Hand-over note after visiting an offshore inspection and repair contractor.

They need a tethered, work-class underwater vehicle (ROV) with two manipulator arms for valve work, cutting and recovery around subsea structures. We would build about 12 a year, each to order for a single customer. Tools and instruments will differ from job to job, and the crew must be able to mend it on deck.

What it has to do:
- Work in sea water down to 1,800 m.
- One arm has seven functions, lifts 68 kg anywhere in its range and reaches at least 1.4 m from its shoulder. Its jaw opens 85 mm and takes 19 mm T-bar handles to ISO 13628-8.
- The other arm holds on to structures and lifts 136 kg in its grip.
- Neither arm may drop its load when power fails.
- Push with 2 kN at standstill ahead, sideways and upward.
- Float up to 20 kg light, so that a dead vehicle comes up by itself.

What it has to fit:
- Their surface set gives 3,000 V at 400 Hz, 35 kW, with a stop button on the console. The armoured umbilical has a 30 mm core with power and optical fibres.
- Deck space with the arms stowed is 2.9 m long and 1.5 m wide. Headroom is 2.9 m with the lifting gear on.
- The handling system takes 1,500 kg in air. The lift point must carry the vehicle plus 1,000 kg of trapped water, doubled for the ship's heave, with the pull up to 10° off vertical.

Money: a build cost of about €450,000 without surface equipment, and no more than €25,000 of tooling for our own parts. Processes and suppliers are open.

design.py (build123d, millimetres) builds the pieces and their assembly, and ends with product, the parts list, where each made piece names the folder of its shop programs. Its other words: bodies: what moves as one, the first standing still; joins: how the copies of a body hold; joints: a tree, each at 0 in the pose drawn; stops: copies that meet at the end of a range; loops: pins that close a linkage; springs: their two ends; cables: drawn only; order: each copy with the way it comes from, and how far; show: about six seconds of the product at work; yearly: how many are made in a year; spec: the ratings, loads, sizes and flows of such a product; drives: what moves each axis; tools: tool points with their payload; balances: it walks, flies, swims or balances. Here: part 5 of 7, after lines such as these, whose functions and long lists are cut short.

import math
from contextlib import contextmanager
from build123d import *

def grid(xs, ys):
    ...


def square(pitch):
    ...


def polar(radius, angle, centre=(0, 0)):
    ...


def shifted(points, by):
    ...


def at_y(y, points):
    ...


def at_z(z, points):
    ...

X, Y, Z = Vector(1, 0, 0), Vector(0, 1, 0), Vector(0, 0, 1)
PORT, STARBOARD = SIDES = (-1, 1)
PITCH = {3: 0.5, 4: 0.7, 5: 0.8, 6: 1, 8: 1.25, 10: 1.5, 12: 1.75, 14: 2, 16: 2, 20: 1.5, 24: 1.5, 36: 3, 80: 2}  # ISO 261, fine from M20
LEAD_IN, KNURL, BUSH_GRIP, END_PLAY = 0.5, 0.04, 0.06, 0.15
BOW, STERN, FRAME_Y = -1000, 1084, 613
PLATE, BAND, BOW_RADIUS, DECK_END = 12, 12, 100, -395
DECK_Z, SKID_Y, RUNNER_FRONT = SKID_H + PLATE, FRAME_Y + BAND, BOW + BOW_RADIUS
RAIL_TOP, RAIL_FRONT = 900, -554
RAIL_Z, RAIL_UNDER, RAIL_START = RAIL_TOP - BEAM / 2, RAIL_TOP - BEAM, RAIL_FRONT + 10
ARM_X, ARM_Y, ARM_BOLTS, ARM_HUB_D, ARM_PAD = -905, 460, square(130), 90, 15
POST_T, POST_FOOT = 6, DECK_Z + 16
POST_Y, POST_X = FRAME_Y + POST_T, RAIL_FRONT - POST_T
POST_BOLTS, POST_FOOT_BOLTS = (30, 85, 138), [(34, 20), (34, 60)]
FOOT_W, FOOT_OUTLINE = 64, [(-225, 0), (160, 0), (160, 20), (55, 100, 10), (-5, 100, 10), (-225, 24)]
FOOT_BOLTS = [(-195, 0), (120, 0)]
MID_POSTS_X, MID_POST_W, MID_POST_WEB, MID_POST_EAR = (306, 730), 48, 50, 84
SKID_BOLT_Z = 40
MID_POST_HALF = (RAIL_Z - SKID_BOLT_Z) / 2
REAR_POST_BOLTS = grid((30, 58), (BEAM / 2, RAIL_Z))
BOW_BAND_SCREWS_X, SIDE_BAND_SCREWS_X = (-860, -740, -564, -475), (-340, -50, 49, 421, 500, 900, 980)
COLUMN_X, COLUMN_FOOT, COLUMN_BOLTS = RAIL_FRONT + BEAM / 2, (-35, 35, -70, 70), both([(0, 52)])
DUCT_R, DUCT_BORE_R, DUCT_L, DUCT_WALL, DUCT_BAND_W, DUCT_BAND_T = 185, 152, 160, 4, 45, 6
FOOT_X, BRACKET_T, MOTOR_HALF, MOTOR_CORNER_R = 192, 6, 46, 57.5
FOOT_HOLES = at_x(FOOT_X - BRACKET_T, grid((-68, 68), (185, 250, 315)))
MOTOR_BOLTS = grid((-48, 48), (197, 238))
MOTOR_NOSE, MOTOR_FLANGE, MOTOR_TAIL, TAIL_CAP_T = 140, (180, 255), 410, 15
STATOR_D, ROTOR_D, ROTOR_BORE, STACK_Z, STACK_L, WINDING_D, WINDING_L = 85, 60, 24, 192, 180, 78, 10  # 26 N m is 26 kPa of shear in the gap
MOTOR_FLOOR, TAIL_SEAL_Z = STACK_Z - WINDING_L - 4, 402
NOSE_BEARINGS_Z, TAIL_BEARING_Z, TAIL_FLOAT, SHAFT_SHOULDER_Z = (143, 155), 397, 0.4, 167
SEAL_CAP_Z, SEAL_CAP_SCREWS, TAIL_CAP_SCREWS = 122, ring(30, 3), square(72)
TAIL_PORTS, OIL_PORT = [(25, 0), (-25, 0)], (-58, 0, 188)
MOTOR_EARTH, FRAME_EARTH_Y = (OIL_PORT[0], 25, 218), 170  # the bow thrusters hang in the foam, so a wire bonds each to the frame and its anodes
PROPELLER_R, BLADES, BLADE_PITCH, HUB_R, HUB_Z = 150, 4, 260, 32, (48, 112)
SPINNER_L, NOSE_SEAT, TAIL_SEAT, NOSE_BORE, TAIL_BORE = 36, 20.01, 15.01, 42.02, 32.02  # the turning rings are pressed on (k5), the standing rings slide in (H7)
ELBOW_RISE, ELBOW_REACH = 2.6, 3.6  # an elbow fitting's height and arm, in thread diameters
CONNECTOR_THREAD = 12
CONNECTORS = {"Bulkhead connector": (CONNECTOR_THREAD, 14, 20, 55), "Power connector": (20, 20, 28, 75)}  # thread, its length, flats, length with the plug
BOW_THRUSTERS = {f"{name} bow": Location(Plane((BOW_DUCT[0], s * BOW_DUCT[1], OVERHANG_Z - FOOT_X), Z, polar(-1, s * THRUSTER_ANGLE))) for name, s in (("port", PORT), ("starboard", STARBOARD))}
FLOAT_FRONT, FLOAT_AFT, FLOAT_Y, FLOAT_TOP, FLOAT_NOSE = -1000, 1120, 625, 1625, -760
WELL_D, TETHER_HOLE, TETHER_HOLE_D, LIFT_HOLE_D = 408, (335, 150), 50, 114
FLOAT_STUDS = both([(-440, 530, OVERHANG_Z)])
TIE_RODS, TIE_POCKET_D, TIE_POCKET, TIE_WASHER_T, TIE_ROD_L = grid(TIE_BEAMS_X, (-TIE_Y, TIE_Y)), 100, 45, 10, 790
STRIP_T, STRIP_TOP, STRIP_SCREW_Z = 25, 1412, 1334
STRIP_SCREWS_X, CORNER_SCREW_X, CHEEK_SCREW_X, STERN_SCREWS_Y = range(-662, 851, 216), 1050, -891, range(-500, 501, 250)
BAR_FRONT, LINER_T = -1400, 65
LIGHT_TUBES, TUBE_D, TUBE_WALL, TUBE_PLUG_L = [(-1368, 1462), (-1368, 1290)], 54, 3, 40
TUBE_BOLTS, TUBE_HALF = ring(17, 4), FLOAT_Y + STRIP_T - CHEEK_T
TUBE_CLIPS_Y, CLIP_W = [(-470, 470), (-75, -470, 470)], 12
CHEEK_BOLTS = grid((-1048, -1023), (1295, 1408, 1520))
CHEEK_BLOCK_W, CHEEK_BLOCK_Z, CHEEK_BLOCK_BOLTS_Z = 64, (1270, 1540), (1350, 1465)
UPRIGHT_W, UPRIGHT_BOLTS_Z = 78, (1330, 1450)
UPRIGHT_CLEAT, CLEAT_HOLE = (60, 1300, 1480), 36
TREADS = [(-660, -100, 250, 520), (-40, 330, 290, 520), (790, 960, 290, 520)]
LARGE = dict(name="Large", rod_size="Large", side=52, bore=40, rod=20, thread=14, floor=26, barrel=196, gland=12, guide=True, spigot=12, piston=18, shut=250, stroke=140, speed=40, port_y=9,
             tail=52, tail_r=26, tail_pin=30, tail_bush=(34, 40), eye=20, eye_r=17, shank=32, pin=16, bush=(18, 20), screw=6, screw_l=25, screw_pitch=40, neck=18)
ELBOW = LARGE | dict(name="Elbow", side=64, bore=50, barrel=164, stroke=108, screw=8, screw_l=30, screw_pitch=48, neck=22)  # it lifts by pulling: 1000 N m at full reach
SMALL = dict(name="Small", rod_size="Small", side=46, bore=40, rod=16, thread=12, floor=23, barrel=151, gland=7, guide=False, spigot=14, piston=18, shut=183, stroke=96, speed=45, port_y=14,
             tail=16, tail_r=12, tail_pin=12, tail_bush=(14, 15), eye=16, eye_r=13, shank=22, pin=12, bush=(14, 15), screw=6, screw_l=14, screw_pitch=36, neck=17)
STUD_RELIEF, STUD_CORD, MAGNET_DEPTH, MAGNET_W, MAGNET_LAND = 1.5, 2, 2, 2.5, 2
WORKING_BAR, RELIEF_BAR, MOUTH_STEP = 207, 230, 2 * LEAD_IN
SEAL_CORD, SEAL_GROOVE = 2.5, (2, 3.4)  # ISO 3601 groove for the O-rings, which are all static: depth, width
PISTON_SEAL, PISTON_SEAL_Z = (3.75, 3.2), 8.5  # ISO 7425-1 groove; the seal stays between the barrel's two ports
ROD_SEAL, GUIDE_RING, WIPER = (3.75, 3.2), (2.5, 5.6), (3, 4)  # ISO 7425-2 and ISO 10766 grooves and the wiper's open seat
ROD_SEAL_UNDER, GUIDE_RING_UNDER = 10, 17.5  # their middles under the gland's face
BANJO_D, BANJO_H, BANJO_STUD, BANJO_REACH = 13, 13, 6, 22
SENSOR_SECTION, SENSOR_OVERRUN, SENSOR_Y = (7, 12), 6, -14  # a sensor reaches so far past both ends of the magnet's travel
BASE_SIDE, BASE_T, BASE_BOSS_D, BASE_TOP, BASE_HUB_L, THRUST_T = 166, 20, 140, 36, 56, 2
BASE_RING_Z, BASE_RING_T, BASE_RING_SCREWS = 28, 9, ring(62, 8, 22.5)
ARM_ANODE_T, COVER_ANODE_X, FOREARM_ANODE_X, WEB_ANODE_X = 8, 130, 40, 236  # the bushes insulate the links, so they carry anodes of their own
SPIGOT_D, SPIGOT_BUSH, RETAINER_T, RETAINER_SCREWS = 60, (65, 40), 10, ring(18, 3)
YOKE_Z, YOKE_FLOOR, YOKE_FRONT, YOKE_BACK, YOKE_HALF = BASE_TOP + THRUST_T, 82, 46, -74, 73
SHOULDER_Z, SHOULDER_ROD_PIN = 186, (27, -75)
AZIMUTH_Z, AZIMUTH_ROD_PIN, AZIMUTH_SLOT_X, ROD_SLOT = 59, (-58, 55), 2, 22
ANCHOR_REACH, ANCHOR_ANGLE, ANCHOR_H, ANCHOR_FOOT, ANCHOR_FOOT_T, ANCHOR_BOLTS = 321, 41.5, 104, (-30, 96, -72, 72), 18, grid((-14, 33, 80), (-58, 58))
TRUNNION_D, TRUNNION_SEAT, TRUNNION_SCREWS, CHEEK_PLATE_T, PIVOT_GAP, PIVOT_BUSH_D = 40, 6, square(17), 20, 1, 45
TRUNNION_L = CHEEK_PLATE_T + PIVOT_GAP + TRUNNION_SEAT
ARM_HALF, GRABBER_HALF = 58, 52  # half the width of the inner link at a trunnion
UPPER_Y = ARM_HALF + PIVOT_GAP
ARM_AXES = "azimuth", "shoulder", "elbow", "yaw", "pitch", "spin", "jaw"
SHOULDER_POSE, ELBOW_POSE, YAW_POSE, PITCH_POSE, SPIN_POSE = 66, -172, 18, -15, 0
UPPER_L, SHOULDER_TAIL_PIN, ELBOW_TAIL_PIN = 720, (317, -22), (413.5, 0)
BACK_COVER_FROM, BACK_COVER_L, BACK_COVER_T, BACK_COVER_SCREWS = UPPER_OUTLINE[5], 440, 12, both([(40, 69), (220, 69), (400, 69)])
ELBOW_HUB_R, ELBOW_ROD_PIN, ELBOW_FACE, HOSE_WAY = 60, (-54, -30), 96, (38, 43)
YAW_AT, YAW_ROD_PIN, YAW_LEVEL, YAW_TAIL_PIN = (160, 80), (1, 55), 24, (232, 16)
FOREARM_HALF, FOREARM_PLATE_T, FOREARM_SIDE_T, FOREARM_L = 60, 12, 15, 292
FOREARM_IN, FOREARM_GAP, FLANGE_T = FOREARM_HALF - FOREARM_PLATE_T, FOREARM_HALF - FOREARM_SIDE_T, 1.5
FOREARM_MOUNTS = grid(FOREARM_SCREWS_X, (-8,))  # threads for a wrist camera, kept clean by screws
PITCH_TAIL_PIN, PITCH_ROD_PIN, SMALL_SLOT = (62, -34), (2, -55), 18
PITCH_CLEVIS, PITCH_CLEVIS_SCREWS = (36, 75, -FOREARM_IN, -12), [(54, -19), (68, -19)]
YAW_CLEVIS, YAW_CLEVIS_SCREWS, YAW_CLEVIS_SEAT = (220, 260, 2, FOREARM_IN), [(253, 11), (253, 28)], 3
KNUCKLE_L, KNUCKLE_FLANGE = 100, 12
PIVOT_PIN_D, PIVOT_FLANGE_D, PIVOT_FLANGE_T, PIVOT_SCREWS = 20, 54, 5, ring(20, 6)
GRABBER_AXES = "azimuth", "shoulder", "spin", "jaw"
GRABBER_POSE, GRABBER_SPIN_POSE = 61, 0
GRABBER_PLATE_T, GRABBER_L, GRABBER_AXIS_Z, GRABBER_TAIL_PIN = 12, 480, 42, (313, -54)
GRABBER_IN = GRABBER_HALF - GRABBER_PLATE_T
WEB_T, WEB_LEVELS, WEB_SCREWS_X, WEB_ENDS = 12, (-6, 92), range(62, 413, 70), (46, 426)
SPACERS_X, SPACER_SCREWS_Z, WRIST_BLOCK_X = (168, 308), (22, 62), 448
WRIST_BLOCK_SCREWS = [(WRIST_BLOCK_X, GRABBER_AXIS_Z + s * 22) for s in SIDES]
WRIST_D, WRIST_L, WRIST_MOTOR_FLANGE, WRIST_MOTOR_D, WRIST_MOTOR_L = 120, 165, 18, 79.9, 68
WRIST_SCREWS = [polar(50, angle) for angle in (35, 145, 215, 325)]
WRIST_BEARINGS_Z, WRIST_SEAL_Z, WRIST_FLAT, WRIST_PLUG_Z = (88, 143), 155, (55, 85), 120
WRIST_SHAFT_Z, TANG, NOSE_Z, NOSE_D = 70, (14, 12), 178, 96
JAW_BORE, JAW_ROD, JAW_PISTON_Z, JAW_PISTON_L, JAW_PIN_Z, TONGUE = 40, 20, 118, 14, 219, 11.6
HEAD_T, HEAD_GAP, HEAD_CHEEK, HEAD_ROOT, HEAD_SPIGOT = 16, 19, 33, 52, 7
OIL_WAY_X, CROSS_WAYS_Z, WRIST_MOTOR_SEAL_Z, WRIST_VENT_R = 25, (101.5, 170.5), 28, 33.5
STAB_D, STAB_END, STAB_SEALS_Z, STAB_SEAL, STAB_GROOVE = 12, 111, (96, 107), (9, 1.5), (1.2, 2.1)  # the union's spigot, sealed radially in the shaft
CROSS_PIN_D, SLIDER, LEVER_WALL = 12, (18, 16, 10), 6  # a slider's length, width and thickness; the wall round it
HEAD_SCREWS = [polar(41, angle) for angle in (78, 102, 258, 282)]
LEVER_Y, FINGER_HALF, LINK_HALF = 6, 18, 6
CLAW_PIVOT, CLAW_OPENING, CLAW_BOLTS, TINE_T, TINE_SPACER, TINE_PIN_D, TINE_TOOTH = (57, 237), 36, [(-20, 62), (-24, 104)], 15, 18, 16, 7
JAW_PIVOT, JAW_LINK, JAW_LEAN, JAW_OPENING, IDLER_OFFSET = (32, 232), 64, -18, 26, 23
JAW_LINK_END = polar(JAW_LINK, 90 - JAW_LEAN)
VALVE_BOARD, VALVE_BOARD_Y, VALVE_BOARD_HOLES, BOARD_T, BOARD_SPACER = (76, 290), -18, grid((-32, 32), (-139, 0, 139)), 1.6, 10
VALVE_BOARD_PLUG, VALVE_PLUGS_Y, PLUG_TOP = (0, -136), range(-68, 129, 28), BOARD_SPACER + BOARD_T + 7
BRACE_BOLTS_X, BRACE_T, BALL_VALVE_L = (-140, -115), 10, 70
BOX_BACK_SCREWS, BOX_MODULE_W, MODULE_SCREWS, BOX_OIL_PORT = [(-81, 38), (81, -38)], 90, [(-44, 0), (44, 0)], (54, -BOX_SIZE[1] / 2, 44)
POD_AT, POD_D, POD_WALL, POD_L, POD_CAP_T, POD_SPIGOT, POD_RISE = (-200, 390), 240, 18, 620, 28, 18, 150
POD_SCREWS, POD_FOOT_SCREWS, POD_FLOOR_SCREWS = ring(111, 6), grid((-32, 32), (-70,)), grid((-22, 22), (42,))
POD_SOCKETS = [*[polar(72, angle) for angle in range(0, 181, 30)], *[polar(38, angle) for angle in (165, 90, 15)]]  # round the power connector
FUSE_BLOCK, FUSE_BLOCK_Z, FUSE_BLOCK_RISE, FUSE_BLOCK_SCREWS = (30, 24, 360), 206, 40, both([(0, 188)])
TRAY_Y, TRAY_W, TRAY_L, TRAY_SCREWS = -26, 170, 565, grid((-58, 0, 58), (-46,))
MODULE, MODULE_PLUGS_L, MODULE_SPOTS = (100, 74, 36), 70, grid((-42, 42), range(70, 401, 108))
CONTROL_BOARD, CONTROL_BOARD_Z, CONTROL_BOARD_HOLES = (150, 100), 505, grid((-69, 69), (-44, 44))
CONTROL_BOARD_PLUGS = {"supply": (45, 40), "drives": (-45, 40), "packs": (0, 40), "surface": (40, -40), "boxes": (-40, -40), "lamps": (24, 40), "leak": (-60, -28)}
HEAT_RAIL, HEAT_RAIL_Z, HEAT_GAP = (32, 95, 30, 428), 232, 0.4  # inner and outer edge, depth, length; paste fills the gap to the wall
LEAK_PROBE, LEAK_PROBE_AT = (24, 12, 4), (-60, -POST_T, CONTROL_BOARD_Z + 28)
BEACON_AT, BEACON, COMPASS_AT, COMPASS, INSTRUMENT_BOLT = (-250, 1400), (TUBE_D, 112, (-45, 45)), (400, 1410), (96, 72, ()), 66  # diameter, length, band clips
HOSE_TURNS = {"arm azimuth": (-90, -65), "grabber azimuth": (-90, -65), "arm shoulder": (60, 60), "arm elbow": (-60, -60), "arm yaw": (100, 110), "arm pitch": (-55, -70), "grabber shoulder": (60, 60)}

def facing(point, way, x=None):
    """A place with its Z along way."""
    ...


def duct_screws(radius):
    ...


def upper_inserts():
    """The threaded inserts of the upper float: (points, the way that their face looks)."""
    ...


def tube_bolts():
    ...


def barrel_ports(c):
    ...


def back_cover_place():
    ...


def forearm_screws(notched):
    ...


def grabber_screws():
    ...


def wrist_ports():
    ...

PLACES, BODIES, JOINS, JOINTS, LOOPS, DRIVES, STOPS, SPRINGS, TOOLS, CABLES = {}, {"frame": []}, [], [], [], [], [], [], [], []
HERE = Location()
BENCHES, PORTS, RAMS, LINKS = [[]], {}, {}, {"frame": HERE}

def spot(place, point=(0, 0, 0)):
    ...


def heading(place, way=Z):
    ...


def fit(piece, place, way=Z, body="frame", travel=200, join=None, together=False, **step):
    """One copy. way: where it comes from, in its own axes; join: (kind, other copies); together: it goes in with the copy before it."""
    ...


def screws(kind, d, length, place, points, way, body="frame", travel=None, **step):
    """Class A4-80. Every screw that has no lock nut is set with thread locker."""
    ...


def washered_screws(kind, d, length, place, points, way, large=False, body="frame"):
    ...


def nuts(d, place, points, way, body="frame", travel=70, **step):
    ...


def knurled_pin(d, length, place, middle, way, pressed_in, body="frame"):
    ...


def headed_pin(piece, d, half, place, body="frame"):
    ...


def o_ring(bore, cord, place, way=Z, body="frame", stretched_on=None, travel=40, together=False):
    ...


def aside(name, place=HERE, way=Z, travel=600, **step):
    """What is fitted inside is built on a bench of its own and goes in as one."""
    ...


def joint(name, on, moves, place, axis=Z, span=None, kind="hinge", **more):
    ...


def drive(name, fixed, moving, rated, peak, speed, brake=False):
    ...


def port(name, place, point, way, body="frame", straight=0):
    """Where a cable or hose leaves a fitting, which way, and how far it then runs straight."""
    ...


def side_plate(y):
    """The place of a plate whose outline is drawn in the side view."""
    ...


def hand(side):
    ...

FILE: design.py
def stand_posts():
    screws("Cap screw", 10, 22, Pos(COLUMN_X, 0, 0), at_z(DECK_Z + PLATE, COLUMN_BOLTS), Z)
    for side in SIDES:
        out = Y * side
        fit(f"{hand(side)} front post", Pos(POST_X, side * POST_Y, POST_FOOT), out)
        screws("Cap screw", 10, 16, HERE, [(POST_X + along, side * POST_Y, RAIL_Z) for along in POST_BOLTS], out)
        screws("Cap screw", 10, 16, HERE, [(POST_X, side * (POST_Y - along), RAIL_Z) for along in POST_BOLTS], -X)
        earth(f"{hand(side).lower()} frame earth", facing((RAIL_FRONT, side * FRAME_EARTH_Y, RAIL_Z), -X, out))
        fit(f"{hand(side)} post foot", Pos(POST_X, side * SKID_Y, DECK_Z), out)
        screws("Cap screw", 10, 30, HERE, [(POST_X + x, side * (SKID_Y - FOOT_W / 2), DECK_Z + POST_T) for x, _ in FOOT_BOLTS], Z, travel=33)
        screws("Cap screw", 10, 25, HERE, at_y(side * SKID_Y, shifted(POST_FOOT_BOLTS, (POST_X, POST_FOOT))), out)
        nuts(10, HERE, at_y(side * FRAME_Y, shifted(POST_FOOT_BOLTS, (POST_X, POST_FOOT))), -out, path=[[0, -160 * side, 0], [-700, 0, 0]])
        for x in MID_POSTS_X:
            fit("Middle post", facing((x, side * POST_Y, SKID_BOLT_Z + MID_POST_HALF), Z * -side, X), -Y)
        hangers = grid(MID_POSTS_X, (SKID_BOLT_Z, RAIL_Z))  # the skid hangs on these bolts when the vehicle is lifted; both walls are tapped
        screws("Hex bolt", 16, 55, HERE, at_y(side * POST_Y, hangers), out)
        fit("Rear post", facing((STERN + POST_T, side * POST_Y, RAIL_TOP * (side > 0)), Z * -side, -out), -Y)
        screws("Cap screw", 10, 16, HERE, [(STERN + POST_T - along, side * POST_Y, z) for along, z in REAR_POST_BOLTS], out)
        fit(f"{hand(side)} side band", side_plate(side * FRAME_Y), Z * -side)
        screws("Flush screw", 10, 25, HERE, [(x, side * SKID_Y, SKID_BOLT_Z) for x in SIDE_BAND_SCREWS_X], out)


def elbow(name, d, place, point, way, arm, capped=False):
    seat = place * facing(point, way, arm)
    port(name, seat, (ELBOW_REACH * d, 0, ELBOW_RISE * d), X)
    return fit(f"Capped elbow M{d}" if capped else f"Elbow M{d}", seat, travel=3 * d)


def angle_connector(name, place, point, way, arm):
    seat = place * facing(point, way, arm)
    port(name, seat, (ELBOW_REACH * CONNECTOR_THREAD, 0, ELBOW_RISE * CONNECTOR_THREAD), X)
    fit("Angle connector", seat, travel=36)


def connector(name, seat, wall, piece="Bulkhead connector", together=False):
    """A straight bulkhead connector, with a port for its cable and one for its tails inside the wall."""
    _, stud, _, long = CONNECTORS[piece]
    fit(piece, seat, together=together, travel=30)
    port(name, seat, (0, 0, long), Z)
    port(f"{name} inside", seat, (0, 0, -stud), -Z, straight=wall - stud)


def bearing(piece, place, way, shaft, turning, body="frame", retained_in=None):
    """Pressed on by its inner ring. The outer ring slides into its seat; where the load turns with the shaft, retaining compound keeps it from creeping."""
    inner = fit(f"{piece} inner ring", place, way, turning, join=shaft and ("press", shaft))
    fit(f"{piece} outer ring", place, body=body, join=retained_in and ("glue", retained_in), together=True)
    return inner


def build_thruster(name, place):
    turning = f"{name} propeller"
    with aside(f"{name} thruster", way={"vertical": Z, "stern": -Z, "bow": -X}[name.split()[1]]):
        band = fit("Duct band", place)  # band, brackets and foot are TIG welded
        plates = [fit("Thruster bracket", place * side_plate(y), Y, join=("weld", band)) for y in (-MOTOR_HALF, MOTOR_HALF + BRACKET_T)]
        fit("Thruster foot", place * facing((FOOT_X - BRACKET_T, 0, 0), X, Y), join=("weld", *plates))
        with aside(f"{name} motor", place):
            housing = fit("Motor housing", place)
            stator = fit("Stator", place * Pos(0, 0, STACK_Z), join=("glue", housing))
            with aside(f"{name} rotor", place, travel=400):
                shaft = fit("Thruster shaft", place, body=turning)
                rotor = fit("Rotor", place * Pos(0, 0, STACK_Z), body=turning, join=("glue", shaft))
                bearing("Tail bearing", place * Pos(0, 0, TAIL_BEARING_Z), Z, shaft, turning)
            for z in reversed(NOSE_BEARINGS_Z):
                bearing("Nose bearing", place * Pos(0, 0, z), -Z, shaft, turning)
            fit("Shaft circlip", place * Pos(0, 0, NOSE_BEARINGS_Z[0] - 1.2), -Z, turning, join=("snap", shaft))
            with aside(f"{name} seal cap", place, -Z, 200):
                cap = fit("Seal cap", place)
                fit("Shaft seal", place * Pos(0, 0, SEAL_CAP_Z + 4), join=("press", cap))
                o_ring(46, 2, place * Pos(0, 0, MOTOR_NOSE - 0.8))
            screws("Cap screw", 5, 20, place, at_z(SEAL_CAP_Z + 7, SEAL_CAP_SCREWS), -Z)
            with aside(f"{name} tail cap", place, Z, 100):
                fit("Tail cap", place)
                o_ring(STATOR_D - 4.5, SEAL_CORD, place * Pos(0, 0, TAIL_SEAL_Z), -Z)
            screws("Cap screw", 6, 20, place, at_z(MOTOR_TAIL + TAIL_CAP_T - 6, TAIL_CAP_SCREWS), Z)
            fit("Propeller key", place, X, turning, join=("press", shaft), travel=30)
        for side in SIDES:
            screws("Cap screw", 8, 20, place, at_y(side * (MOTOR_HALF + BRACKET_T), MOTOR_BOLTS), Y * side)
        fit("Propeller", place, -Z, turning)
        fit("Spinner", place, -Z, turning)
        screws("Cap screw", 6, 40, place, [(0, 0, HUB_Z[0] - SPINNER_L + 8)], -Z, turning)
        fit("Duct", place, -Z)
        for point, way in duct_screws(DUCT_R):
            screws("Cap screw", 6, 16, place, [point], way)
        lean = 1 if "port" in name else -1
        for lead, point, angle in zip(("sensors", "power"), at_z(MOTOR_TAIL + TAIL_CAP_T, TAIL_PORTS), (35, 0)):
            angle_connector(f"{name} {lead}", place, point, Z, Vector(polar(-1, lean * angle)))
            port(f"{name} {lead} inside", place, (*point[:2], point[2] - 12), -Z, straight=12)
            port(f"{name} {lead} winding", place, (math.copysign(WINDING_D / 2 - 4, point[0]), 0, STACK_Z + STACK_L + WINDING_L), Z)
        elbow(f"{name} oil", 6, place, OIL_PORT, -X, Z)
        if name in BOW_THRUSTERS:
            earth(f"{name} earth", place * facing(MOTOR_EARTH, -X, Z))
    screws("Cap screw", 8, 16, place, FOOT_HOLES, -X, travel=400 if "bow" in name else 20)
    joint(f"{name} thruster", "frame", turning, place)
    drive(f"{name} thruster", stator, rotor, 26, 40, 7800)  # 26 N m turn the propeller at 1080 rpm in the bollard pull, for about 1 kN


def lower_floats():
    with aside("float", travel=1300):
        upper = fit("Upper float", HERE)
        for points, way in upper_inserts():
            for k, point in enumerate(points):
                fit("Insert", facing(point, way), join=("glue", upper), together=k > 0, travel=50)
        for point in FLOAT_STUDS:
            fit("Float stud", facing(point, -Z), join=("glue", upper), travel=50)
        fit("Fairlead", Pos(*TETHER_HOLE, FLOAT_TOP), join=("glue", upper))
        fit("Lower float", HERE, -Z, join=("glue", upper))
        for piece, (_, _, y0, y1) in zip(("Front tread", "Middle tread", "Rear tread"), TREADS):
            for side in SIDES:
                fit(piece, Pos(0, side * (y0 + y1) / 2, FLOAT_TOP), join=("glue", upper))
    seat = FLOAT_TOP - TIE_POCKET
    for point in TIE_RODS:
        fit("Spreader washer", Pos(*point, seat))
    nuts(16, HERE, at_z(seat + TIE_WASHER_T, TIE_RODS), Z)


def build_light_bar():
    for piece, (y, z), size in (("Beacon", BEACON_AT, BEACON), ("Compass", COMPASS_AT, COMPASS)):
        case = fit(piece, facing((FLOAT_FRONT, y, z), -X, Z), X)
        for up in size[2]:
            fit("Band clip", facing((FLOAT_FRONT - size[0] / 2 - 4, y, z + up), Z, -Y), join=("clamp", case), in_place="opened")
        screws("Cap screw", 8, 25, HERE, [(FLOAT_FRONT - 8, y, z + s * INSTRUMENT_BOLT) for s in SIDES], -X)
        port(piece.lower(), HERE, (FLOAT_FRONT - 40, y, z - size[1] / 2), -Z)
    fit("Stern rub strip", facing((FLOAT_AFT, 0, 0), X, Y))
    screws("Flush screw", 8, 45, HERE, [(FLOAT_AFT + STRIP_T, y, STRIP_SCREW_Z) for y in STERN_SCREWS_Y], X)
    for side in SIDES:
        fit(f"{hand(side)} rub strip", side_plate(side * FLOAT_Y), Z * -side)
        fit(f"{hand(side)} corner strip", side_plate(side * FLOAT_Y), Z * -side)
        screws("Flush screw", 8, 45, HERE, [(x, side * (FLOAT_Y + STRIP_T), STRIP_SCREW_Z) for x in (*STRIP_SCREWS_X, CORNER_SCREW_X)], Y * side)
        y = side * (TUBE_HALF - CHEEK_BLOCK_W / 2)
        fit("Cheek block", Pos(0, y, 0), -X)
        screws("Cap screw", 8, 80, HERE, [(FLOAT_FRONT - CHEEK_BLOCK_W, y, z) for z in CHEEK_BLOCK_BOLTS_Z], -X)
        fit("Upright cleat", facing((FLOAT_FRONT, side * UPRIGHT_W / 2, sum(UPRIGHT_BOLTS_Z) / 2), Z * -side, -X), X)
        screws("Cap screw", 8, 20, HERE, [(FLOAT_FRONT - POST_T, side * (UPRIGHT_W / 2 + CLEAT_HOLE), z) for z in UPRIGHT_BOLTS_Z], -X)
    fit("Upright", side_plate(UPRIGHT_W / 2), -X)
    cleat_bolts = [(FLOAT_FRONT - CLEAT_HOLE, z) for z in UPRIGHT_BOLTS_Z]
    screws("Cap screw", 8, 110, HERE, at_y(-UPRIGHT_W / 2 - POST_T, cleat_bolts), -Y)
    nuts(8, HERE, at_y(UPRIGHT_W / 2 + POST_T, cleat_bolts), Y)
    for k, (x, z) in enumerate(LIGHT_TUBES):
        with aside(f"light tube {k + 1}", way=-X):
            tube = fit("Light tube", facing((x, 0, z), Y, X))
            for side in SIDES:
                fit("Tube plug", facing((x, side * (TUBE_HALF - TUBE_PLUG_L), z), Y * side, X), join=("weld", tube))  # TIG, dressed flush
            fit("Tube sleeve", facing((x - TUBE_D / 2, 0, z), X), -Z, join=("weld", tube))
            for y in TUBE_CLIPS_Y[k]:
                fit("Band clip", facing((x, y, z), Y, -X), Z * math.copysign(1, y), join=("clamp", tube), travel=TUBE_HALF)
        screws("Cap screw", 10, 80, HERE, [(x - TUBE_D / 2, 0, z)], -X)
    for side in SIDES:
        y = side * (FLOAT_Y + STRIP_T)
        fit("Cheek liner", side_plate(side * (TUBE_HALF + LINER_T / 2) + LINER_T / 2), Z * -side)
        fit(f"{hand(side)} cheek", side_plate(side * FLOAT_Y), Z * -side)
        for k, point in enumerate(at_y(side * TUBE_HALF, tube_bolts() + CHEEK_BOLTS)):
            fit("Cheek sleeve", facing(point, Y * side), together=k > 0)
        washered_screws("Hex bolt", 8, 110, HERE, at_y(y, tube_bolts()), Y * side)
        washered_screws("Cap screw", 8, 110, HERE, at_y(y, CHEEK_BOLTS), Y * side)
        screws("Flush screw", 8, 45, HERE, [(CHEEK_SCREW_X, y, STRIP_SCREW_Z)], Y * side)


def point_on(place, xz):
    return place * Pos(xz[0], 0, xz[1])


def banjo(name, place, point, way, arm, body="frame"):
    seat = place * facing(point, way, arm)
    port(name, seat, (BANJO_REACH, 0, 5), X, body)
    return fit("Banjo", seat, body=body, travel=12)


def bush(pin, size, place, way, host, body):
    return fit(f"Bush {pin}", place * facing((0, 0, 0), way) * Pos(0, 0, -size[1] / 2), body=body, join=("press", host), travel=60)


def piston_seal(bore, place, body):
    fit(f"Piston seal {bore}", place * Pos(0, 0, 0.1 - PISTON_SEAL[1] / 2), -Z, body, travel=40)


def rod_seals(rod, face, gland, body):
    fit(f"Rod seal {rod}", face * Pos(0, 0, 0.1 - ROD_SEAL[1] / 2 - ROD_SEAL_UNDER), body=body, travel=120)
    fit(f"Wiper {rod}", face, body=body, join=("press", gland), travel=120)


def build_cylinder(name, c, tail, eye, axis, on, moves, way, sensor=False, lifts_by_push=False):
    """A cylinder between two pins, with its joints and its drive. Its ports face along axis x rod; way is in its own axes. It is rated by its pull unless its load only ever pushes it in."""
    span = eye.position - tail.position
    place = facing(tail.position, span, Vector(axis).cross(span))
    out = span.length - c["shut"]
    case, plunger, piston_at = f"{name} barrel", f"{name} rod", place * Pos(0, 0, c["floor"] + out)
    gland_at, eye_at, size = place * Pos(0, 0, c["barrel"]), place * Pos(0, 0, span.length), c["name"]
    with aside(f"{name} cylinder", place, way, 300):
        barrel = fit(f"{size} barrel", place, body=case)
        bush(c["tail_pin"], c["tail_bush"], place, Y, barrel, case)
        with aside(f"{name} piston", place, travel=250):
            rod = fit(f"{c['rod_size']} rod", piston_at, body=plunger)  # both its threads are set with thread locker
            o_ring(round(c["thread"] - 2 * STUD_RELIEF), STUD_CORD, piston_at * Pos(0, 0, c["piston"] - PITCH[c["thread"]]), -Z, plunger, rod)
            piston = fit(f"{size} piston", piston_at, -Z, plunger)
            if sensor:
                fit(f"Magnet ring {c['bore']}", piston_at * Pos(0, 0, c["piston"] - MAGNET_LAND - MAGNET_W), body=plunger, join=("press", piston), travel=250)  # stretched into its groove
            piston_seal(c["bore"], piston_at * Pos(0, 0, PISTON_SEAL_Z), plunger)
        with aside(f"{name} gland", place, travel=250):
            gland = fit(f"{size} gland", gland_at, body=case)
            o_ring(c["bore"] + MOUTH_STEP - 4.5, SEAL_CORD, gland_at * Pos(0, 0, -c["spigot"] / 2), -Z, case)
            if c["guide"]:
                fit("Guide ring", gland_at * Pos(0, 0, c["gland"] - GUIDE_RING_UNDER + 0.1 - GUIDE_RING[1] / 2), -Z, case, join=("snap", gland), travel=40)
            rod_seals(c["rod"], gland_at * Pos(0, 0, c["gland"]), gland, case)
        screws("Cap screw", c["screw"], c["screw_l"], gland_at, at_z(c["gland"], square(c["screw_pitch"])), Z, case)
        bush(c["pin"], c["bush"], eye_at, Y, fit(f"{c['rod_size']} rod eye", eye_at, body=plunger, travel=40), plunger)
        for line, point, turn in zip(("out", "in"), barrel_ports(c), HOSE_TURNS[name]):
            banjo(f"{name} {line}", place, point, X, Vector(0, *polar(1, turn)), case)
        if sensor:
            middle = place * Pos(c["side"] / 2, SENSOR_Y, c["floor"] + c["piston"] - MAGNET_LAND - MAGNET_W / 2 + c["stroke"] / 2)
            fit(f"Position sensor {c['stroke']}", middle, X, case, join=("glue", barrel), travel=30)
            for end in SIDES:
                port(f"{name} sensor {end}", middle, (SENSOR_SECTION[0] / 2, 0, end * (c["stroke"] / 2 + SENSOR_OVERRUN)), Z * end, case)
    joint(f"{name} swing", on, case, place, Y, (-40, 40))  # it only swings as far as its lever takes it
    joint(f"{name} stroke", case, plunger, gland_at, Z, (-out, c["stroke"] - out), "slide")
    STOPS.extend([{"joint": f"{name} stroke", "at": -out, "between": [piston, barrel]}, {"joint": f"{name} stroke", "at": c["stroke"] - out, "between": [piston, gland]}])
    LOOPS.append({"between": [plunger, moves], "at": spot(eye), "axis": list(axis)})
    drive(f"{name} stroke", barrel, piston, *thrust(c["bore"], 0 if lifts_by_push else c["rod"]), c["speed"], True)  # its brake is the valve's pilot checks
    RAMS[name] = tail.position, eye.position, on


def thrust(bore, rod):
    """A piston's force at the working pressure and at the port relief's."""
    return [round(bar / 10 * math.pi * (bore**2 - rod**2) / 4, -2) for bar in (WORKING_BAR, RELIEF_BAR)]


def arms(arm, grabber):
    angles = {f"{name} {axis}": value for name, axes, pose in (("arm", ARM_AXES, arm), ("grabber", GRABBER_AXES, grabber)) for axis, value in zip(axes, pose)}
    moves = {name: value for name, value in angles.items() if name not in RAMS}
    for hinge in (j for j in JOINTS if j["name"] in RAMS):
        tail, eye, carrier = RAMS[hinge["name"]]
        pivot, angle = Vector(hinge["at"]), angles[hinge["name"]] * (1 if carrier == hinge["on"] else -1)
        swung = pivot + (eye - pivot).rotate(Axis((0, 0, 0), hinge["axis"]), angle)
        moves[f"{hinge['name']} stroke"] = round((swung - tail).length - (eye - tail).length, 1)
    return moves


def build_wrist(name, place, carrier, head_piece, spin, stroke):
    """A wrist up to its jaw head, on the bench. Gives the place of what spins, the head and the jaw piston."""
    turning, plunger, spun = f"{name} hand", f"{name} jaw piston", place * Rot(0, 0, spin)
    rear, front = WRIST_BEARINGS_Z
    housing = fit("Wrist housing", place, body=carrier)
    inner = bearing("Wrist bearing", place * Pos(0, 0, front), Z, None, turning, carrier, housing)
    fit("Wrist seal", place * facing((0, 0, WRIST_L), -Z), -Z, carrier, join=("press", housing))
    with aside(f"{name} wrist shaft", place, travel=200):
        shaft = fit("Wrist shaft", spun, body=turning, join=("press", inner))  # a sleeve backs the inner ring under the press
        for piece, seat in (("Expander", facing((-30, 0, CROSS_WAYS_Z[0]), -X)), ("Expander", facing((NOSE_D / 2, 0, CROSS_WAYS_Z[1]), X)), ("Large expander", Pos(OIL_WAY_X, 0, NOSE_Z))):
            fit(piece, spun * seat, body=turning, join=("press", shaft), travel=30)  # it slips in, and its ball then swells it into the wall
    bearing("Wrist bearing", place * Pos(0, 0, rear), -Z, shaft, turning, carrier, housing)
    fit("Wrist circlip", spun * Pos(0, 0, rear - 2), -Z, turning, join=("snap", shaft))
    with aside(f"{name} wrist motor", place, -Z, 200):
        case = fit("Wrist motor case", place, body=carrier)
        output = fit("Wrist motor output", spun, body=turning, together=True)
        o_ring(75.5, SEAL_CORD, place * Pos(0, 0, WRIST_MOTOR_SEAL_Z), Z, carrier, travel=100)
        for z in STAB_SEALS_Z:
            o_ring(*STAB_SEAL, spun * Pos(0, 0, z), Z, turning)
    fit("Oil plug", place * facing((0, WRIST_FLAT[0], WRIST_PLUG_Z), Y), body=carrier, travel=30)
    with aside(f"{name} jaw piston", place, travel=150):
        piston = fit("Jaw piston", spun, body=plunger)
        piston_seal(JAW_BORE, spun * Pos(0, 0, JAW_PISTON_Z + JAW_PISTON_L / 2), plunger)
    with aside(f"{name} head", place, travel=150):
        head = fit(head_piece, spun, body=turning)
        rod_seals(JAW_ROD, spun * Pos(0, 0, NOSE_Z + HEAD_T), head, turning)
        o_ring(JAW_BORE - 4.5, SEAL_CORD, spun * Pos(0, 0, NOSE_Z - 3.2), -Z, turning)
    screws("Cap screw", 8, 25, spun, at_z(NOSE_Z + HEAD_T, HEAD_SCREWS), Z, turning)
    for k, point in enumerate(wrist_ports()):
        port(f"{name} wrist {k}", place, point, -Z, carrier)
    joint(f"{name} spin", carrier, turning, place * Pos(0, 0, WRIST_PLUG_Z))
    drive(f"{name} spin", case, output, 205, 230, 210)
    joint(f"{name} jaw", turning, plunger, spun * Pos(0, 0, NOSE_Z), Z, (0, stroke), "slide")
    STOPS.extend([{"joint": f"{name} jaw", "at": 0, "between": [piston, shaft]}, {"joint": f"{name} jaw", "at": stroke, "between": [piston, head]}])
    drive(f"{name} jaw", shaft, piston, *thrust(JAW_BORE, JAW_ROD), 30, True)  # it grips by pulling; its brake is the valve's pilot checks
    return spun, head, piston


def cross_pin(spun, piston, body):
    fit("Cross pin", spun * facing((0, -LEVER_Y - SLIDER[2], JAW_PIN_Z), Y), body=body, travel=120, join=("press", piston))


def slider(finger, plunger, place, pivot):
    """It turns on the cross pin, and slides along the finger's lever."""
    seat = place * facing((0, LEVER_Y, JAW_PIN_Z), Y, Vector(pivot[0], 0, pivot[1] - JAW_PIN_Z))
    name, middle = f"{finger} slider", seat * Pos(0, 0, SLIDER[2] / 2)
    fit("Jaw slider", seat, -Z, name, travel=11)
    joint(name, finger, name, middle, X, (-0.3, math.hypot(pivot[0], pivot[1] - JAW_PIN_Z) - pivot[0] + 0.3), "slide")
    LOOPS.append({"between": [name, plunger], "at": spot(middle), "axis": heading(middle)})


def build_base(name, side, yoke_piece):
    """Base, yoke and azimuth cylinder, bolted to the deck. Gives the base's place and the yoke."""
    base, turret = Pos(ARM_X, side * ARM_Y, DECK_Z) * Rot(0, 0, 180), f"{name} yoke"
    anchor = base * Rot(0, 0, 180 - side * ANCHOR_ANGLE) * Pos(ANCHOR_REACH, 0, 0)
    eye = base * Pos(AZIMUTH_ROD_PIN[0], -side * AZIMUTH_ROD_PIN[1], AZIMUTH_Z)
    LINKS[turret] = base
    with aside(f"{name} base", travel=150):
        housing = fit("Arm base", base)
        fit("Bush 60", base * Pos(0, 0, BASE_TOP - SPIGOT_BUSH[1] - 1), join=("press", housing))
        fit("Bush 60", base * Pos(0, 0, 1 - BASE_HUB_L), -Z, join=("press", housing))
        fit("Thrust washer", base * Pos(0, 0, BASE_TOP))
        fit("Base ring", base * Pos(0, 0, BASE_RING_Z))
        screws("Cap screw", 5, 12, base, at_z(BASE_RING_Z + BASE_RING_T - 5, BASE_RING_SCREWS), Z)
        washered_screws("Cap screw", 12, 65, base, at_z(BASE_T, ARM_BOLTS), Z)
        with aside(f"{name} turret", travel=150):
            yoke = fit(yoke_piece, base, body=turret)
            build_cylinder(f"{name} azimuth", LARGE, anchor * Pos(0, 0, AZIMUTH_Z), eye, (0, 0, -side), "frame", turret, -Z, name == "arm")
            knurled_pin(16, 40, eye, (0, 0, 0), -Z, yoke, turret)
        fit("Thrust washer", base * Pos(0, 0, -BASE_HUB_L - THRUST_T), -Z)
        under = base * Pos(0, 0, -BASE_HUB_L - THRUST_T - 0.1 - RETAINER_T)
        fit("Retainer", under, -Z, turret)
        screws("Flush screw", 8, 25, under, at_z(0, RETAINER_SCREWS), -Z, turret)
        fit("Azimuth anchor", anchor, X)
        headed_pin("Short tail pin", LARGE["tail_pin"], GRABBER_HALF + END_PLAY, anchor * Pos(0, 0, ANCHOR_H / 2 - END_PLAY))
    nuts(12, base, at_z(-PLATE - ARM_PAD, ARM_BOLTS), -Z)
    screws("Cap screw", 12, 50, anchor, at_z(ANCHOR_FOOT_T, ANCHOR_BOLTS), Z, path=[[0, 0, 150], [-700, 0, 0]])
    joint(f"{name} azimuth", "frame", turret, base, Z, (-60, 60))
    return base, yoke


def pivot_bush(place, side, inner_half, host, body):
    return fit("Pivot bush", place * facing((0, side * (inner_half + PIVOT_GAP), 0), Y * side), -Z, body, join=("press", host), travel=30)


def pin_caps(place, half, host, body):
    for side in SIDES:
        fit("Pin cap", place * facing((0, side * half, 0), Y * side), body=body, join=("press", host), travel=20)


def arm_anode(seat, body):
    fit("Arm anode", seat, body=body, travel=20)
    screws("Hex bolt", 6, 16, seat, [(0, 0, ARM_ANODE_T)], Z, body)


def trunnions(place, half, length, body):
    for side in SIDES:
        seat = place * facing((0, side * (half - TRUNNION_SEAT), 0), Y * side, X)
        fit("Trunnion", seat, body=body, travel=40)
        screws("Cap screw", 6, length, seat, at_z(TRUNNION_L - 6, TRUNNION_SCREWS), Z, body)


def tail_spacers(size, place, inner, way, body):
    for side in SIDES:
        fit(f"{size} tail spacer", place * facing((0, side * inner, 0), Y * -side, Z), way, body, travel=120)


def tail_pin(piece, place, outer, body):
    headed_pin(piece, LARGE["tail_pin"], outer + END_PLAY, place * facing((0, -END_PLAY, 0), Y), body)


def wrist_screws(place, body):
    screws("Cap screw", 6, 45, place, at_z(-KNUCKLE_FLANGE, WRIST_SCREWS), -Z, body)


def build_parallel_jaw(wrist):
    spun, head, piston = build_wrist("arm", wrist, "arm wrist", "Jaw head", SPIN_POSE, JAW_OPENING)
    halves = {"lower": spun, "upper": spun * Rot(0, 0, 180)}
    for half, place in halves.items():
        with aside(f"{half} jaw crank", place, X, 200):
            fit("Jaw crank", point_on(place, JAW_PIVOT), body=f"{half} jaw crank")
            slider(f"{half} jaw crank", "arm jaw piston", place, JAW_PIVOT)
    cross_pin(spun, piston, "arm jaw piston")
    for half, place in halves.items():
        crank, idler, finger, pivot = f"{half} jaw crank", f"{half} jaw idler", f"{half} jaw finger", point_on(place, JAW_PIVOT)
        end = point_on(pivot, JAW_LINK_END)
        fit("Jaw idler", pivot * Pos(IDLER_OFFSET, 0, 0) * Rot(0, JAW_LEAN, 0), X, idler)
        tip = fit("Jaw finger", end, Z, finger)
        for x in (0, IDLER_OFFSET):
            knurled_pin(10, 70, pivot, (x, 0, 0), Y, head, "arm hand")
            knurled_pin(10, 36, end, (x, 0, 0), Y, tip, finger)
        joint(crank, "arm hand", crank, pivot, Y, (0, 45))
        joint(idler, "arm hand", idler, pivot * Pos(IDLER_OFFSET, 0, 0), Y, (0, 45))
        joint(finger, crank, finger, end, Y, (-45, 0))
        LOOPS.append({"between": [idler, finger], "at": spot(end, (IDLER_OFFSET, 0, 0)), "axis": heading(end, Y)})
    TOOLS.append({"on": head, "at": spot(spun, (0, 0, JAW_PIVOT[1] + JAW_LINK_END[1] + 38)), "payload_kg": 68})


def build_forearm(forearm, pitch, yaw_eye):
    """The forearm with both its cylinders and the wrist, on the bench."""
    across = heading(forearm, -Y)
    fit("Pitch clevis", forearm, body="forearm")
    build_cylinder("arm pitch", SMALL, point_on(forearm, PITCH_TAIL_PIN), point_on(pitch, PITCH_ROD_PIN), across, "forearm", "arm wrist", Z, True)
    with aside("arm wrist", pitch, X):
        knuckle = fit("Wrist knuckle", pitch, body="arm wrist")
        for side in SIDES:
            fit("Flanged bush", pitch * facing((0, side * (FOREARM_GAP - FLANGE_T - 0.1), 0), Y * side), body="arm wrist", join=("press", knuckle), travel=30)
        wrist = pitch * facing((KNUCKLE_L, 0, 0), X, -Z)
        with aside("arm hand", wrist):
            build_parallel_jaw(wrist)
        wrist_screws(wrist, "arm wrist")
    knurled_pin(12, 40, point_on(pitch, PITCH_ROD_PIN), (0, 0, 0), Y, knuckle, "arm wrist")
    fit("Outer forearm side", forearm * side_plate(-FOREARM_HALF), Z, "forearm")
    with aside("yaw clevis", forearm, Z, 150):
        fit("Yaw clevis", forearm, body="forearm")
        tail = forearm * Pos(*YAW_TAIL_PIN, YAW_LEVEL)
        build_cylinder("arm yaw", SMALL, tail, yaw_eye, heading(forearm, Z), "forearm", "elbow link", Z, True)
    inner = fit("Inner forearm side", forearm * side_plate(FOREARM_HALF), -Z, "forearm")
    knurled_pin(12, 120, point_on(forearm, PITCH_TAIL_PIN), (0, 0, 0), Y, inner, "forearm")
    for side in SIDES:
        screws("Cap screw", 6, 22, forearm, at_y(side * (FOREARM_HALF - 5), PITCH_CLEVIS_SCREWS + YAW_CLEVIS_SCREWS), Y * side, "forearm")
    pivot_pin(forearm * facing((FOREARM_L, FOREARM_HALF, 0), Y, X))
    fit("Forearm bottom plate", forearm * facing((0, 0, -FOREARM_IN), -Z, X), Z, "forearm")
    screws("Cap screw", 6, 16, forearm, at_z(6 - FOREARM_HALF, forearm_screws(False)), -Z, "forearm")
    arm_anode(forearm * facing((FOREARM_ANODE_X, 0, -FOREARM_HALF), -Z), "forearm")
    joint("arm pitch", "forearm", "arm wrist", pitch, -Y, (-60 - PITCH_POSE, 60 - PITCH_POSE))


def pivot_pin(seat):
    fit("Pivot pin", seat, body="forearm")
    screws("Flush screw", 4, 16, seat, at_z(PIVOT_FLANGE_T, PIVOT_SCREWS), Z, "forearm")


def build_arm():
    base, yoke = build_base("arm", STARBOARD, "Arm yoke")
    shoulder = base * Pos(0, 0, SHOULDER_Z)
    upper = shoulder * Rot(0, -SHOULDER_POSE, 0)
    bend = upper * Pos(UPPER_L, 0, 0) * Rot(0, -ELBOW_POSE, 0)
    forearm = point_on(bend, YAW_AT) * Rot(0, 0, YAW_POSE)
    pitch = forearm * Pos(FOREARM_L, 0, 0) * Rot(0, -PITCH_POSE, 0)
    yaw_eye = point_on(bend, YAW_AT) * Pos(*YAW_ROD_PIN, YAW_LEVEL)
    LINKS.update({"upper arm": upper, "elbow link": bend, "forearm": forearm})
    with aside("arm", upper, X, 120):
        link = fit("Elbow link", bend, body="elbow link")
        for side in SIDES:
            fit("Flanged bush", point_on(bend, YAW_AT) * facing((0, 0, side * (FOREARM_IN - FLANGE_T - 0.1)), Z * side), body="elbow link", join=("press", link), travel=30)
        with aside("forearm", forearm, X):
            build_forearm(forearm, pitch, yaw_eye)
        knurled_pin(12, 40, yaw_eye, (0, 0, 0), Z, link, "elbow link")
        top = fit("Forearm top plate", forearm * Pos(0, 0, FOREARM_IN), body="forearm")
        knurled_pin(12, 55, forearm, (*YAW_TAIL_PIN, FOREARM_HALF - 27.5), Z, top, "forearm")
        screws("Cap screw", 6, 16, forearm, at_z(FOREARM_HALF - 5, forearm_screws(True)), Z, "forearm")
        screws("Flush screw", 6, 10, forearm, at_z(FOREARM_HALF, FOREARM_MOUNTS), Z, "forearm")
        pivot_pin(forearm * Pos(0, 0, FOREARM_HALF))
        build_cylinder("arm elbow", ELBOW, point_on(upper, ELBOW_TAIL_PIN), point_on(bend, ELBOW_ROD_PIN), heading(upper, -Y), "upper arm", "elbow link", X, True)
        knurled_pin(16, 60, point_on(bend, ELBOW_ROD_PIN), (0, 0, 0), Y, link, "elbow link")
        tail_spacers("Arm", point_on(upper, ELBOW_TAIL_PIN), UPPER_Y, -Z, "upper arm")
        with aside("upper arm", upper, Z):
            fit("Back cover", upper * back_cover_place(), body="upper arm")
            arm_anode(upper * back_cover_place() * facing((COVER_ANODE_X, 0, 0), -Z), "upper arm")
            for side, piece in zip(SIDES, ("Outer upper arm plate", "Inner upper arm plate")):
                plate = fit(piece, upper * side_plate(side * UPPER_Y), Z * -side, "upper arm")
                for x in (0, UPPER_L):
                    pivot_bush(upper * Pos(x, 0, 0), side, ARM_HALF, plate, "upper arm")
            screws("Flush screw", 8, 30, upper * back_cover_place(), at_z(BACK_COVER_T, BACK_COVER_SCREWS), Z, "upper arm")
            build_cylinder("arm shoulder", LARGE, point_on(upper, SHOULDER_TAIL_PIN), point_on(shoulder, SHOULDER_ROD_PIN), heading(upper, -Y), "upper arm", "arm yoke", X, True, True)
            tail_spacers("Arm", point_on(upper, SHOULDER_TAIL_PIN), UPPER_Y, -X, "upper arm")
            tail_pin("Long tail pin", point_on(upper, SHOULDER_TAIL_PIN), UPPER_Y + CHEEK_PLATE_T, "upper arm")
        trunnions(bend, ARM_HALF, 35, "elbow link")
        tail_pin("Long tail pin", point_on(upper, ELBOW_TAIL_PIN), UPPER_Y + CHEEK_PLATE_T, "upper arm")
    trunnions(shoulder, ARM_HALF, 35, "arm yoke")
    knurled_pin(16, 60, point_on(shoulder, SHOULDER_ROD_PIN), (0, 0, 0), -Y, yoke, "arm yoke")
    joint("arm shoulder", "arm yoke", "upper arm", shoulder, -Y, (-36 - SHOULDER_POSE, 84 - SHOULDER_POSE))
    joint("arm elbow", "upper arm", "elbow link", bend, -Y, (0, 120))
    joint("arm yaw", "elbow link", "forearm", forearm, Z, (-60 - YAW_POSE, 60 - YAW_POSE))

def build_claw(wrist):
    spun, head, piston = build_wrist("grabber", wrist, "grabber boom", "Claw head", GRABBER_SPIN_POSE, CLAW_OPENING)
    halves = {"narrow claw": (spun, 0), "wide claw": (spun * Rot(0, 0, 180), TINE_SPACER)}
    for finger, (place, spread) in halves.items():
        pivot = point_on(place, CLAW_PIVOT)
        with aside(finger, pivot, X, 200):
            bush(16, LARGE["bush"], pivot, Y, fit("Claw root", pivot, body=finger), finger)
            slider(finger, "grabber jaw piston", place, CLAW_PIVOT)
        knurled_pin(16, 60, pivot, (0, 0, 0), Y, head, "grabber hand")
        pin_caps(pivot, HEAD_CHEEK, head, "grabber hand")
        joint(finger, "grabber hand", finger, pivot, Y, (0, 36))
    cross_pin(spun, piston, "grabber jaw piston")
    for finger, (place, spread) in halves.items():
        pivot = point_on(place, CLAW_PIVOT)
        for point in at_y(0, CLAW_BOLTS):
            fit("Long tine pin" if spread else "Short tine pin", pivot * facing(point, Y), body=finger)
        for side in SIDES:
            for point in at_y(side * FINGER_HALF, CLAW_BOLTS) if spread else []:
                fit("Tine spacer", pivot * facing(point, Y * side), body=finger)
            fit("Tine", pivot * side_plate(side * (FINGER_HALF + spread + TINE_T / 2) + TINE_T / 2), Z * -side, finger)
            washered_screws("Hex bolt", 8, 16, pivot, at_y(side * (FINGER_HALF + spread + TINE_T), CLAW_BOLTS), Y * side, True, finger)
    TOOLS.append({"on": head, "at": spot(spun, (0, 0, CLAW_PIVOT[1] + 100)), "payload_kg": 136})


def build_grabber():
    base, yoke = build_base("grabber", PORT, "Grabber yoke")
    shoulder = base * Pos(0, 0, SHOULDER_Z)
    boom, body = shoulder * Rot(0, -GRABBER_POSE, 0), "grabber boom"
    wrist = boom * facing((GRABBER_L, 0, GRABBER_AXIS_Z), X, -Z)
    for side in SIDES:
        pivot_bush(shoulder, side, GRABBER_HALF, yoke, "grabber yoke")
    LINKS[body] = boom
    with aside("grabber", base, X):
        fit("Wrist block", boom, body=body)
        with aside("grabber hand", wrist):
            build_claw(wrist)
        wrist_screws(wrist, body)
        fit("Inner grabber plate", boom * side_plate(-GRABBER_IN), body=body)
        for z in WEB_LEVELS:
            fit("Grabber web", boom * Pos(0, 0, z), Y, body)
        arm_anode(boom * Pos(WEB_ANODE_X, 0, WEB_LEVELS[0] + WEB_T / 2), body)
        for x in SPACERS_X:
            fit("Grabber spacer", boom * Pos(x, 0, 0), Y, body)
        fit("Root spacer", boom * facing((0, 0, 0), Y, X), body=body)
        fit("Outer grabber plate", boom * side_plate(GRABBER_IN), -Z, body)
        for side in SIDES:
            screws("Cap screw", 6, 16, boom, at_y(side * (GRABBER_HALF - 6), grabber_screws()), Y * side, body)
            screws("Flush screw", 10, 30, boom, at_y(side * GRABBER_HALF, WRIST_BLOCK_SCREWS), Y * side, body)
        build_cylinder("grabber shoulder", LARGE, point_on(boom, GRABBER_TAIL_PIN), point_on(shoulder, SHOULDER_ROD_PIN), heading(boom, -Y), body, "grabber yoke", X, lifts_by_push=True)
        tail_spacers("Grabber", point_on(boom, GRABBER_TAIL_PIN), GRABBER_IN, -X, body)
        tail_pin("Short tail pin", point_on(boom, GRABBER_TAIL_PIN), GRABBER_HALF, body)
    trunnions(boom, GRABBER_HALF, 40, body)
    knurled_pin(16, 60, point_on(shoulder, SHOULDER_ROD_PIN), (0, 0, 0), Y, yoke, "grabber yoke")
    pin_caps(point_on(shoulder, SHOULDER_ROD_PIN), YOKE_HALF, yoke, "grabber yoke")
    joint("grabber shoulder", "grabber yoke", body, shoulder, -Y, (-30 - GRABBER_POSE, 90 - GRABBER_POSE))


def module(piece, name, place, length=10, plugs=4):
    fit(piece, place, travel=70)
    screws("Cap screw", 5, length, place, at_z(4, MODULE_SCREWS), Z)
    for k in range(plugs):
        port(f"{name} {k}", place, (MODULE_PLUGS_L * ((k + 0.5) / plugs - 0.5), 0, MODULE[2]), Z)


def board(piece, place, screws_at):
    for k, point in enumerate(screws_at):
        fit("Board spacer", place * Pos(*point, 0), together=k > 0, travel=20)
    fit(piece, place * Pos(0, 0, BOARD_SPACER), travel=60)
    screws("Cap screw", 3, 6, place, at_z(BOARD_SPACER + BOARD_T, screws_at), Z)


def oil_valve(name, place):
    fit("Ball valve", place, travel=20)
    fit("Valve handle", place, together=True)
    port(name, place, (0, 0, BALL_VALVE_L), Z)


def earth(name, place):
    fit("Earth lug", place, travel=20)
    screws("Cap screw", 6, 12, place, [(0, 0, 1)], Z)
    port(name, place, (19, 0, 3), X)


def build_pod():
    pod = facing((*POD_AT, DECK_Z + POD_RISE), X, Y)
    ends = {"fore": pod, "aft": pod * facing((0, 0, POD_L), -Z, -X)}
    with aside("pod"):
        fit("Pod tube", pod)
        for end, place in ends.items():
            with aside(f"{end} pod cap", place, -Z, 700):
                o_ring(197, 4, place * Pos(0, 0, 8.4), stretched_on=fit("Pod cap", place))
                for k, point in enumerate(POD_SOCKETS):
                    connector(f"pod {end} {k}", place * facing((*point, -POD_CAP_T), -Z), POD_CAP_T + POD_SPIGOT, together=k > 0)
                middle = place * facing((0, 0, -POD_CAP_T), -Z)
                if end == "fore":
                    fit("Gallery plug", middle, travel=30)  # the port for the vacuum test
                    tray = pod * Pos(0, TRAY_Y, POD_SPIGOT)
                    shelf = fit("Tray", tray)
                    screws("Cap screw", 6, 16, pod, at_z(POD_SPIGOT + POST_T, TRAY_SCREWS), Z)
                    for side in SIDES:
                        fit("Heat rail", tray * facing((0, 0, HEAT_RAIL_Z), Z * side, X * side), -Y, travel=60)
                    for k, (x, z) in enumerate(MODULE_SPOTS):
                        module("Thruster drive" if k < 7 else "Converter", f"drive {k}" if k < 7 else "converter", tray * facing((x, 0, z), Y, Z), 20)
                    bus = tray * facing((0, FUSE_BLOCK_RISE, FUSE_BLOCK_Z), Y, X)
                    for point in FUSE_BLOCK_SCREWS:
                        fit("Block spacer", bus * Pos(*point, -FUSE_BLOCK_RISE), travel=60)
                    fit("Fuse block", bus, travel=60)
                    screws("Cap screw", 4, 12, bus, at_z(4, FUSE_BLOCK_SCREWS), Z)
                    port("bus inlet", bus, (0, -FUSE_BLOCK[2] / 2, 15), -Y)
                    for k, (x, z) in enumerate(MODULE_SPOTS):
                        out = X * math.copysign(1, x)
                        port(f"fuse {k}", bus, out * FUSE_BLOCK[0] / 2 + (0, FUSE_BLOCK_Z - z + 3 * MODULE_PLUGS_L / 8, 18), out)
                    module("Multiplexer", "multiplexer", tray * facing((0, -POST_T, CONTROL_BOARD_Z), -Y, Z))
                    board("Control board", tray * facing((0, 0, CONTROL_BOARD_Z), Y, X), CONTROL_BOARD_HOLES)
                    probe = tray * facing(LEAK_PROBE_AT, -Y, X)
                    fit("Leak probe", probe, join=("glue", shelf), travel=20)
                    port("leak probe", probe, (-LEAK_PROBE[0] / 2, 0, LEAK_PROBE[2] / 2), -X)
                    for plug, point in CONTROL_BOARD_PLUGS.items():
                        port(f"control {plug}", tray * facing((0, 0, CONTROL_BOARD_Z), Y, X), (*point, PLUG_TOP), Z)
                else:
                    connector("pod power", middle, POD_CAP_T + POD_SPIGOT, "Power connector")
                    earth("pod earth", place * facing((*TRAY_SCREWS[2], POD_SPIGOT), Z, Y))
            screws("Cap screw", 8, 45, place, at_z(-POD_CAP_T, POD_SCREWS), -Z)
            fit("Pod foot", place * facing((0, -POD_RISE, -POD_CAP_T), -Z, -X))
            screws("Cap screw", 10, 20, place, at_z(-POD_CAP_T - POST_T, POD_FOOT_SCREWS), -Z)
    for place in ends.values():
        screws("Cap screw", 10, 16, place, [(x, POST_T - POD_RISE, -POD_CAP_T - out) for x, out in POD_FLOOR_SCREWS], Y)
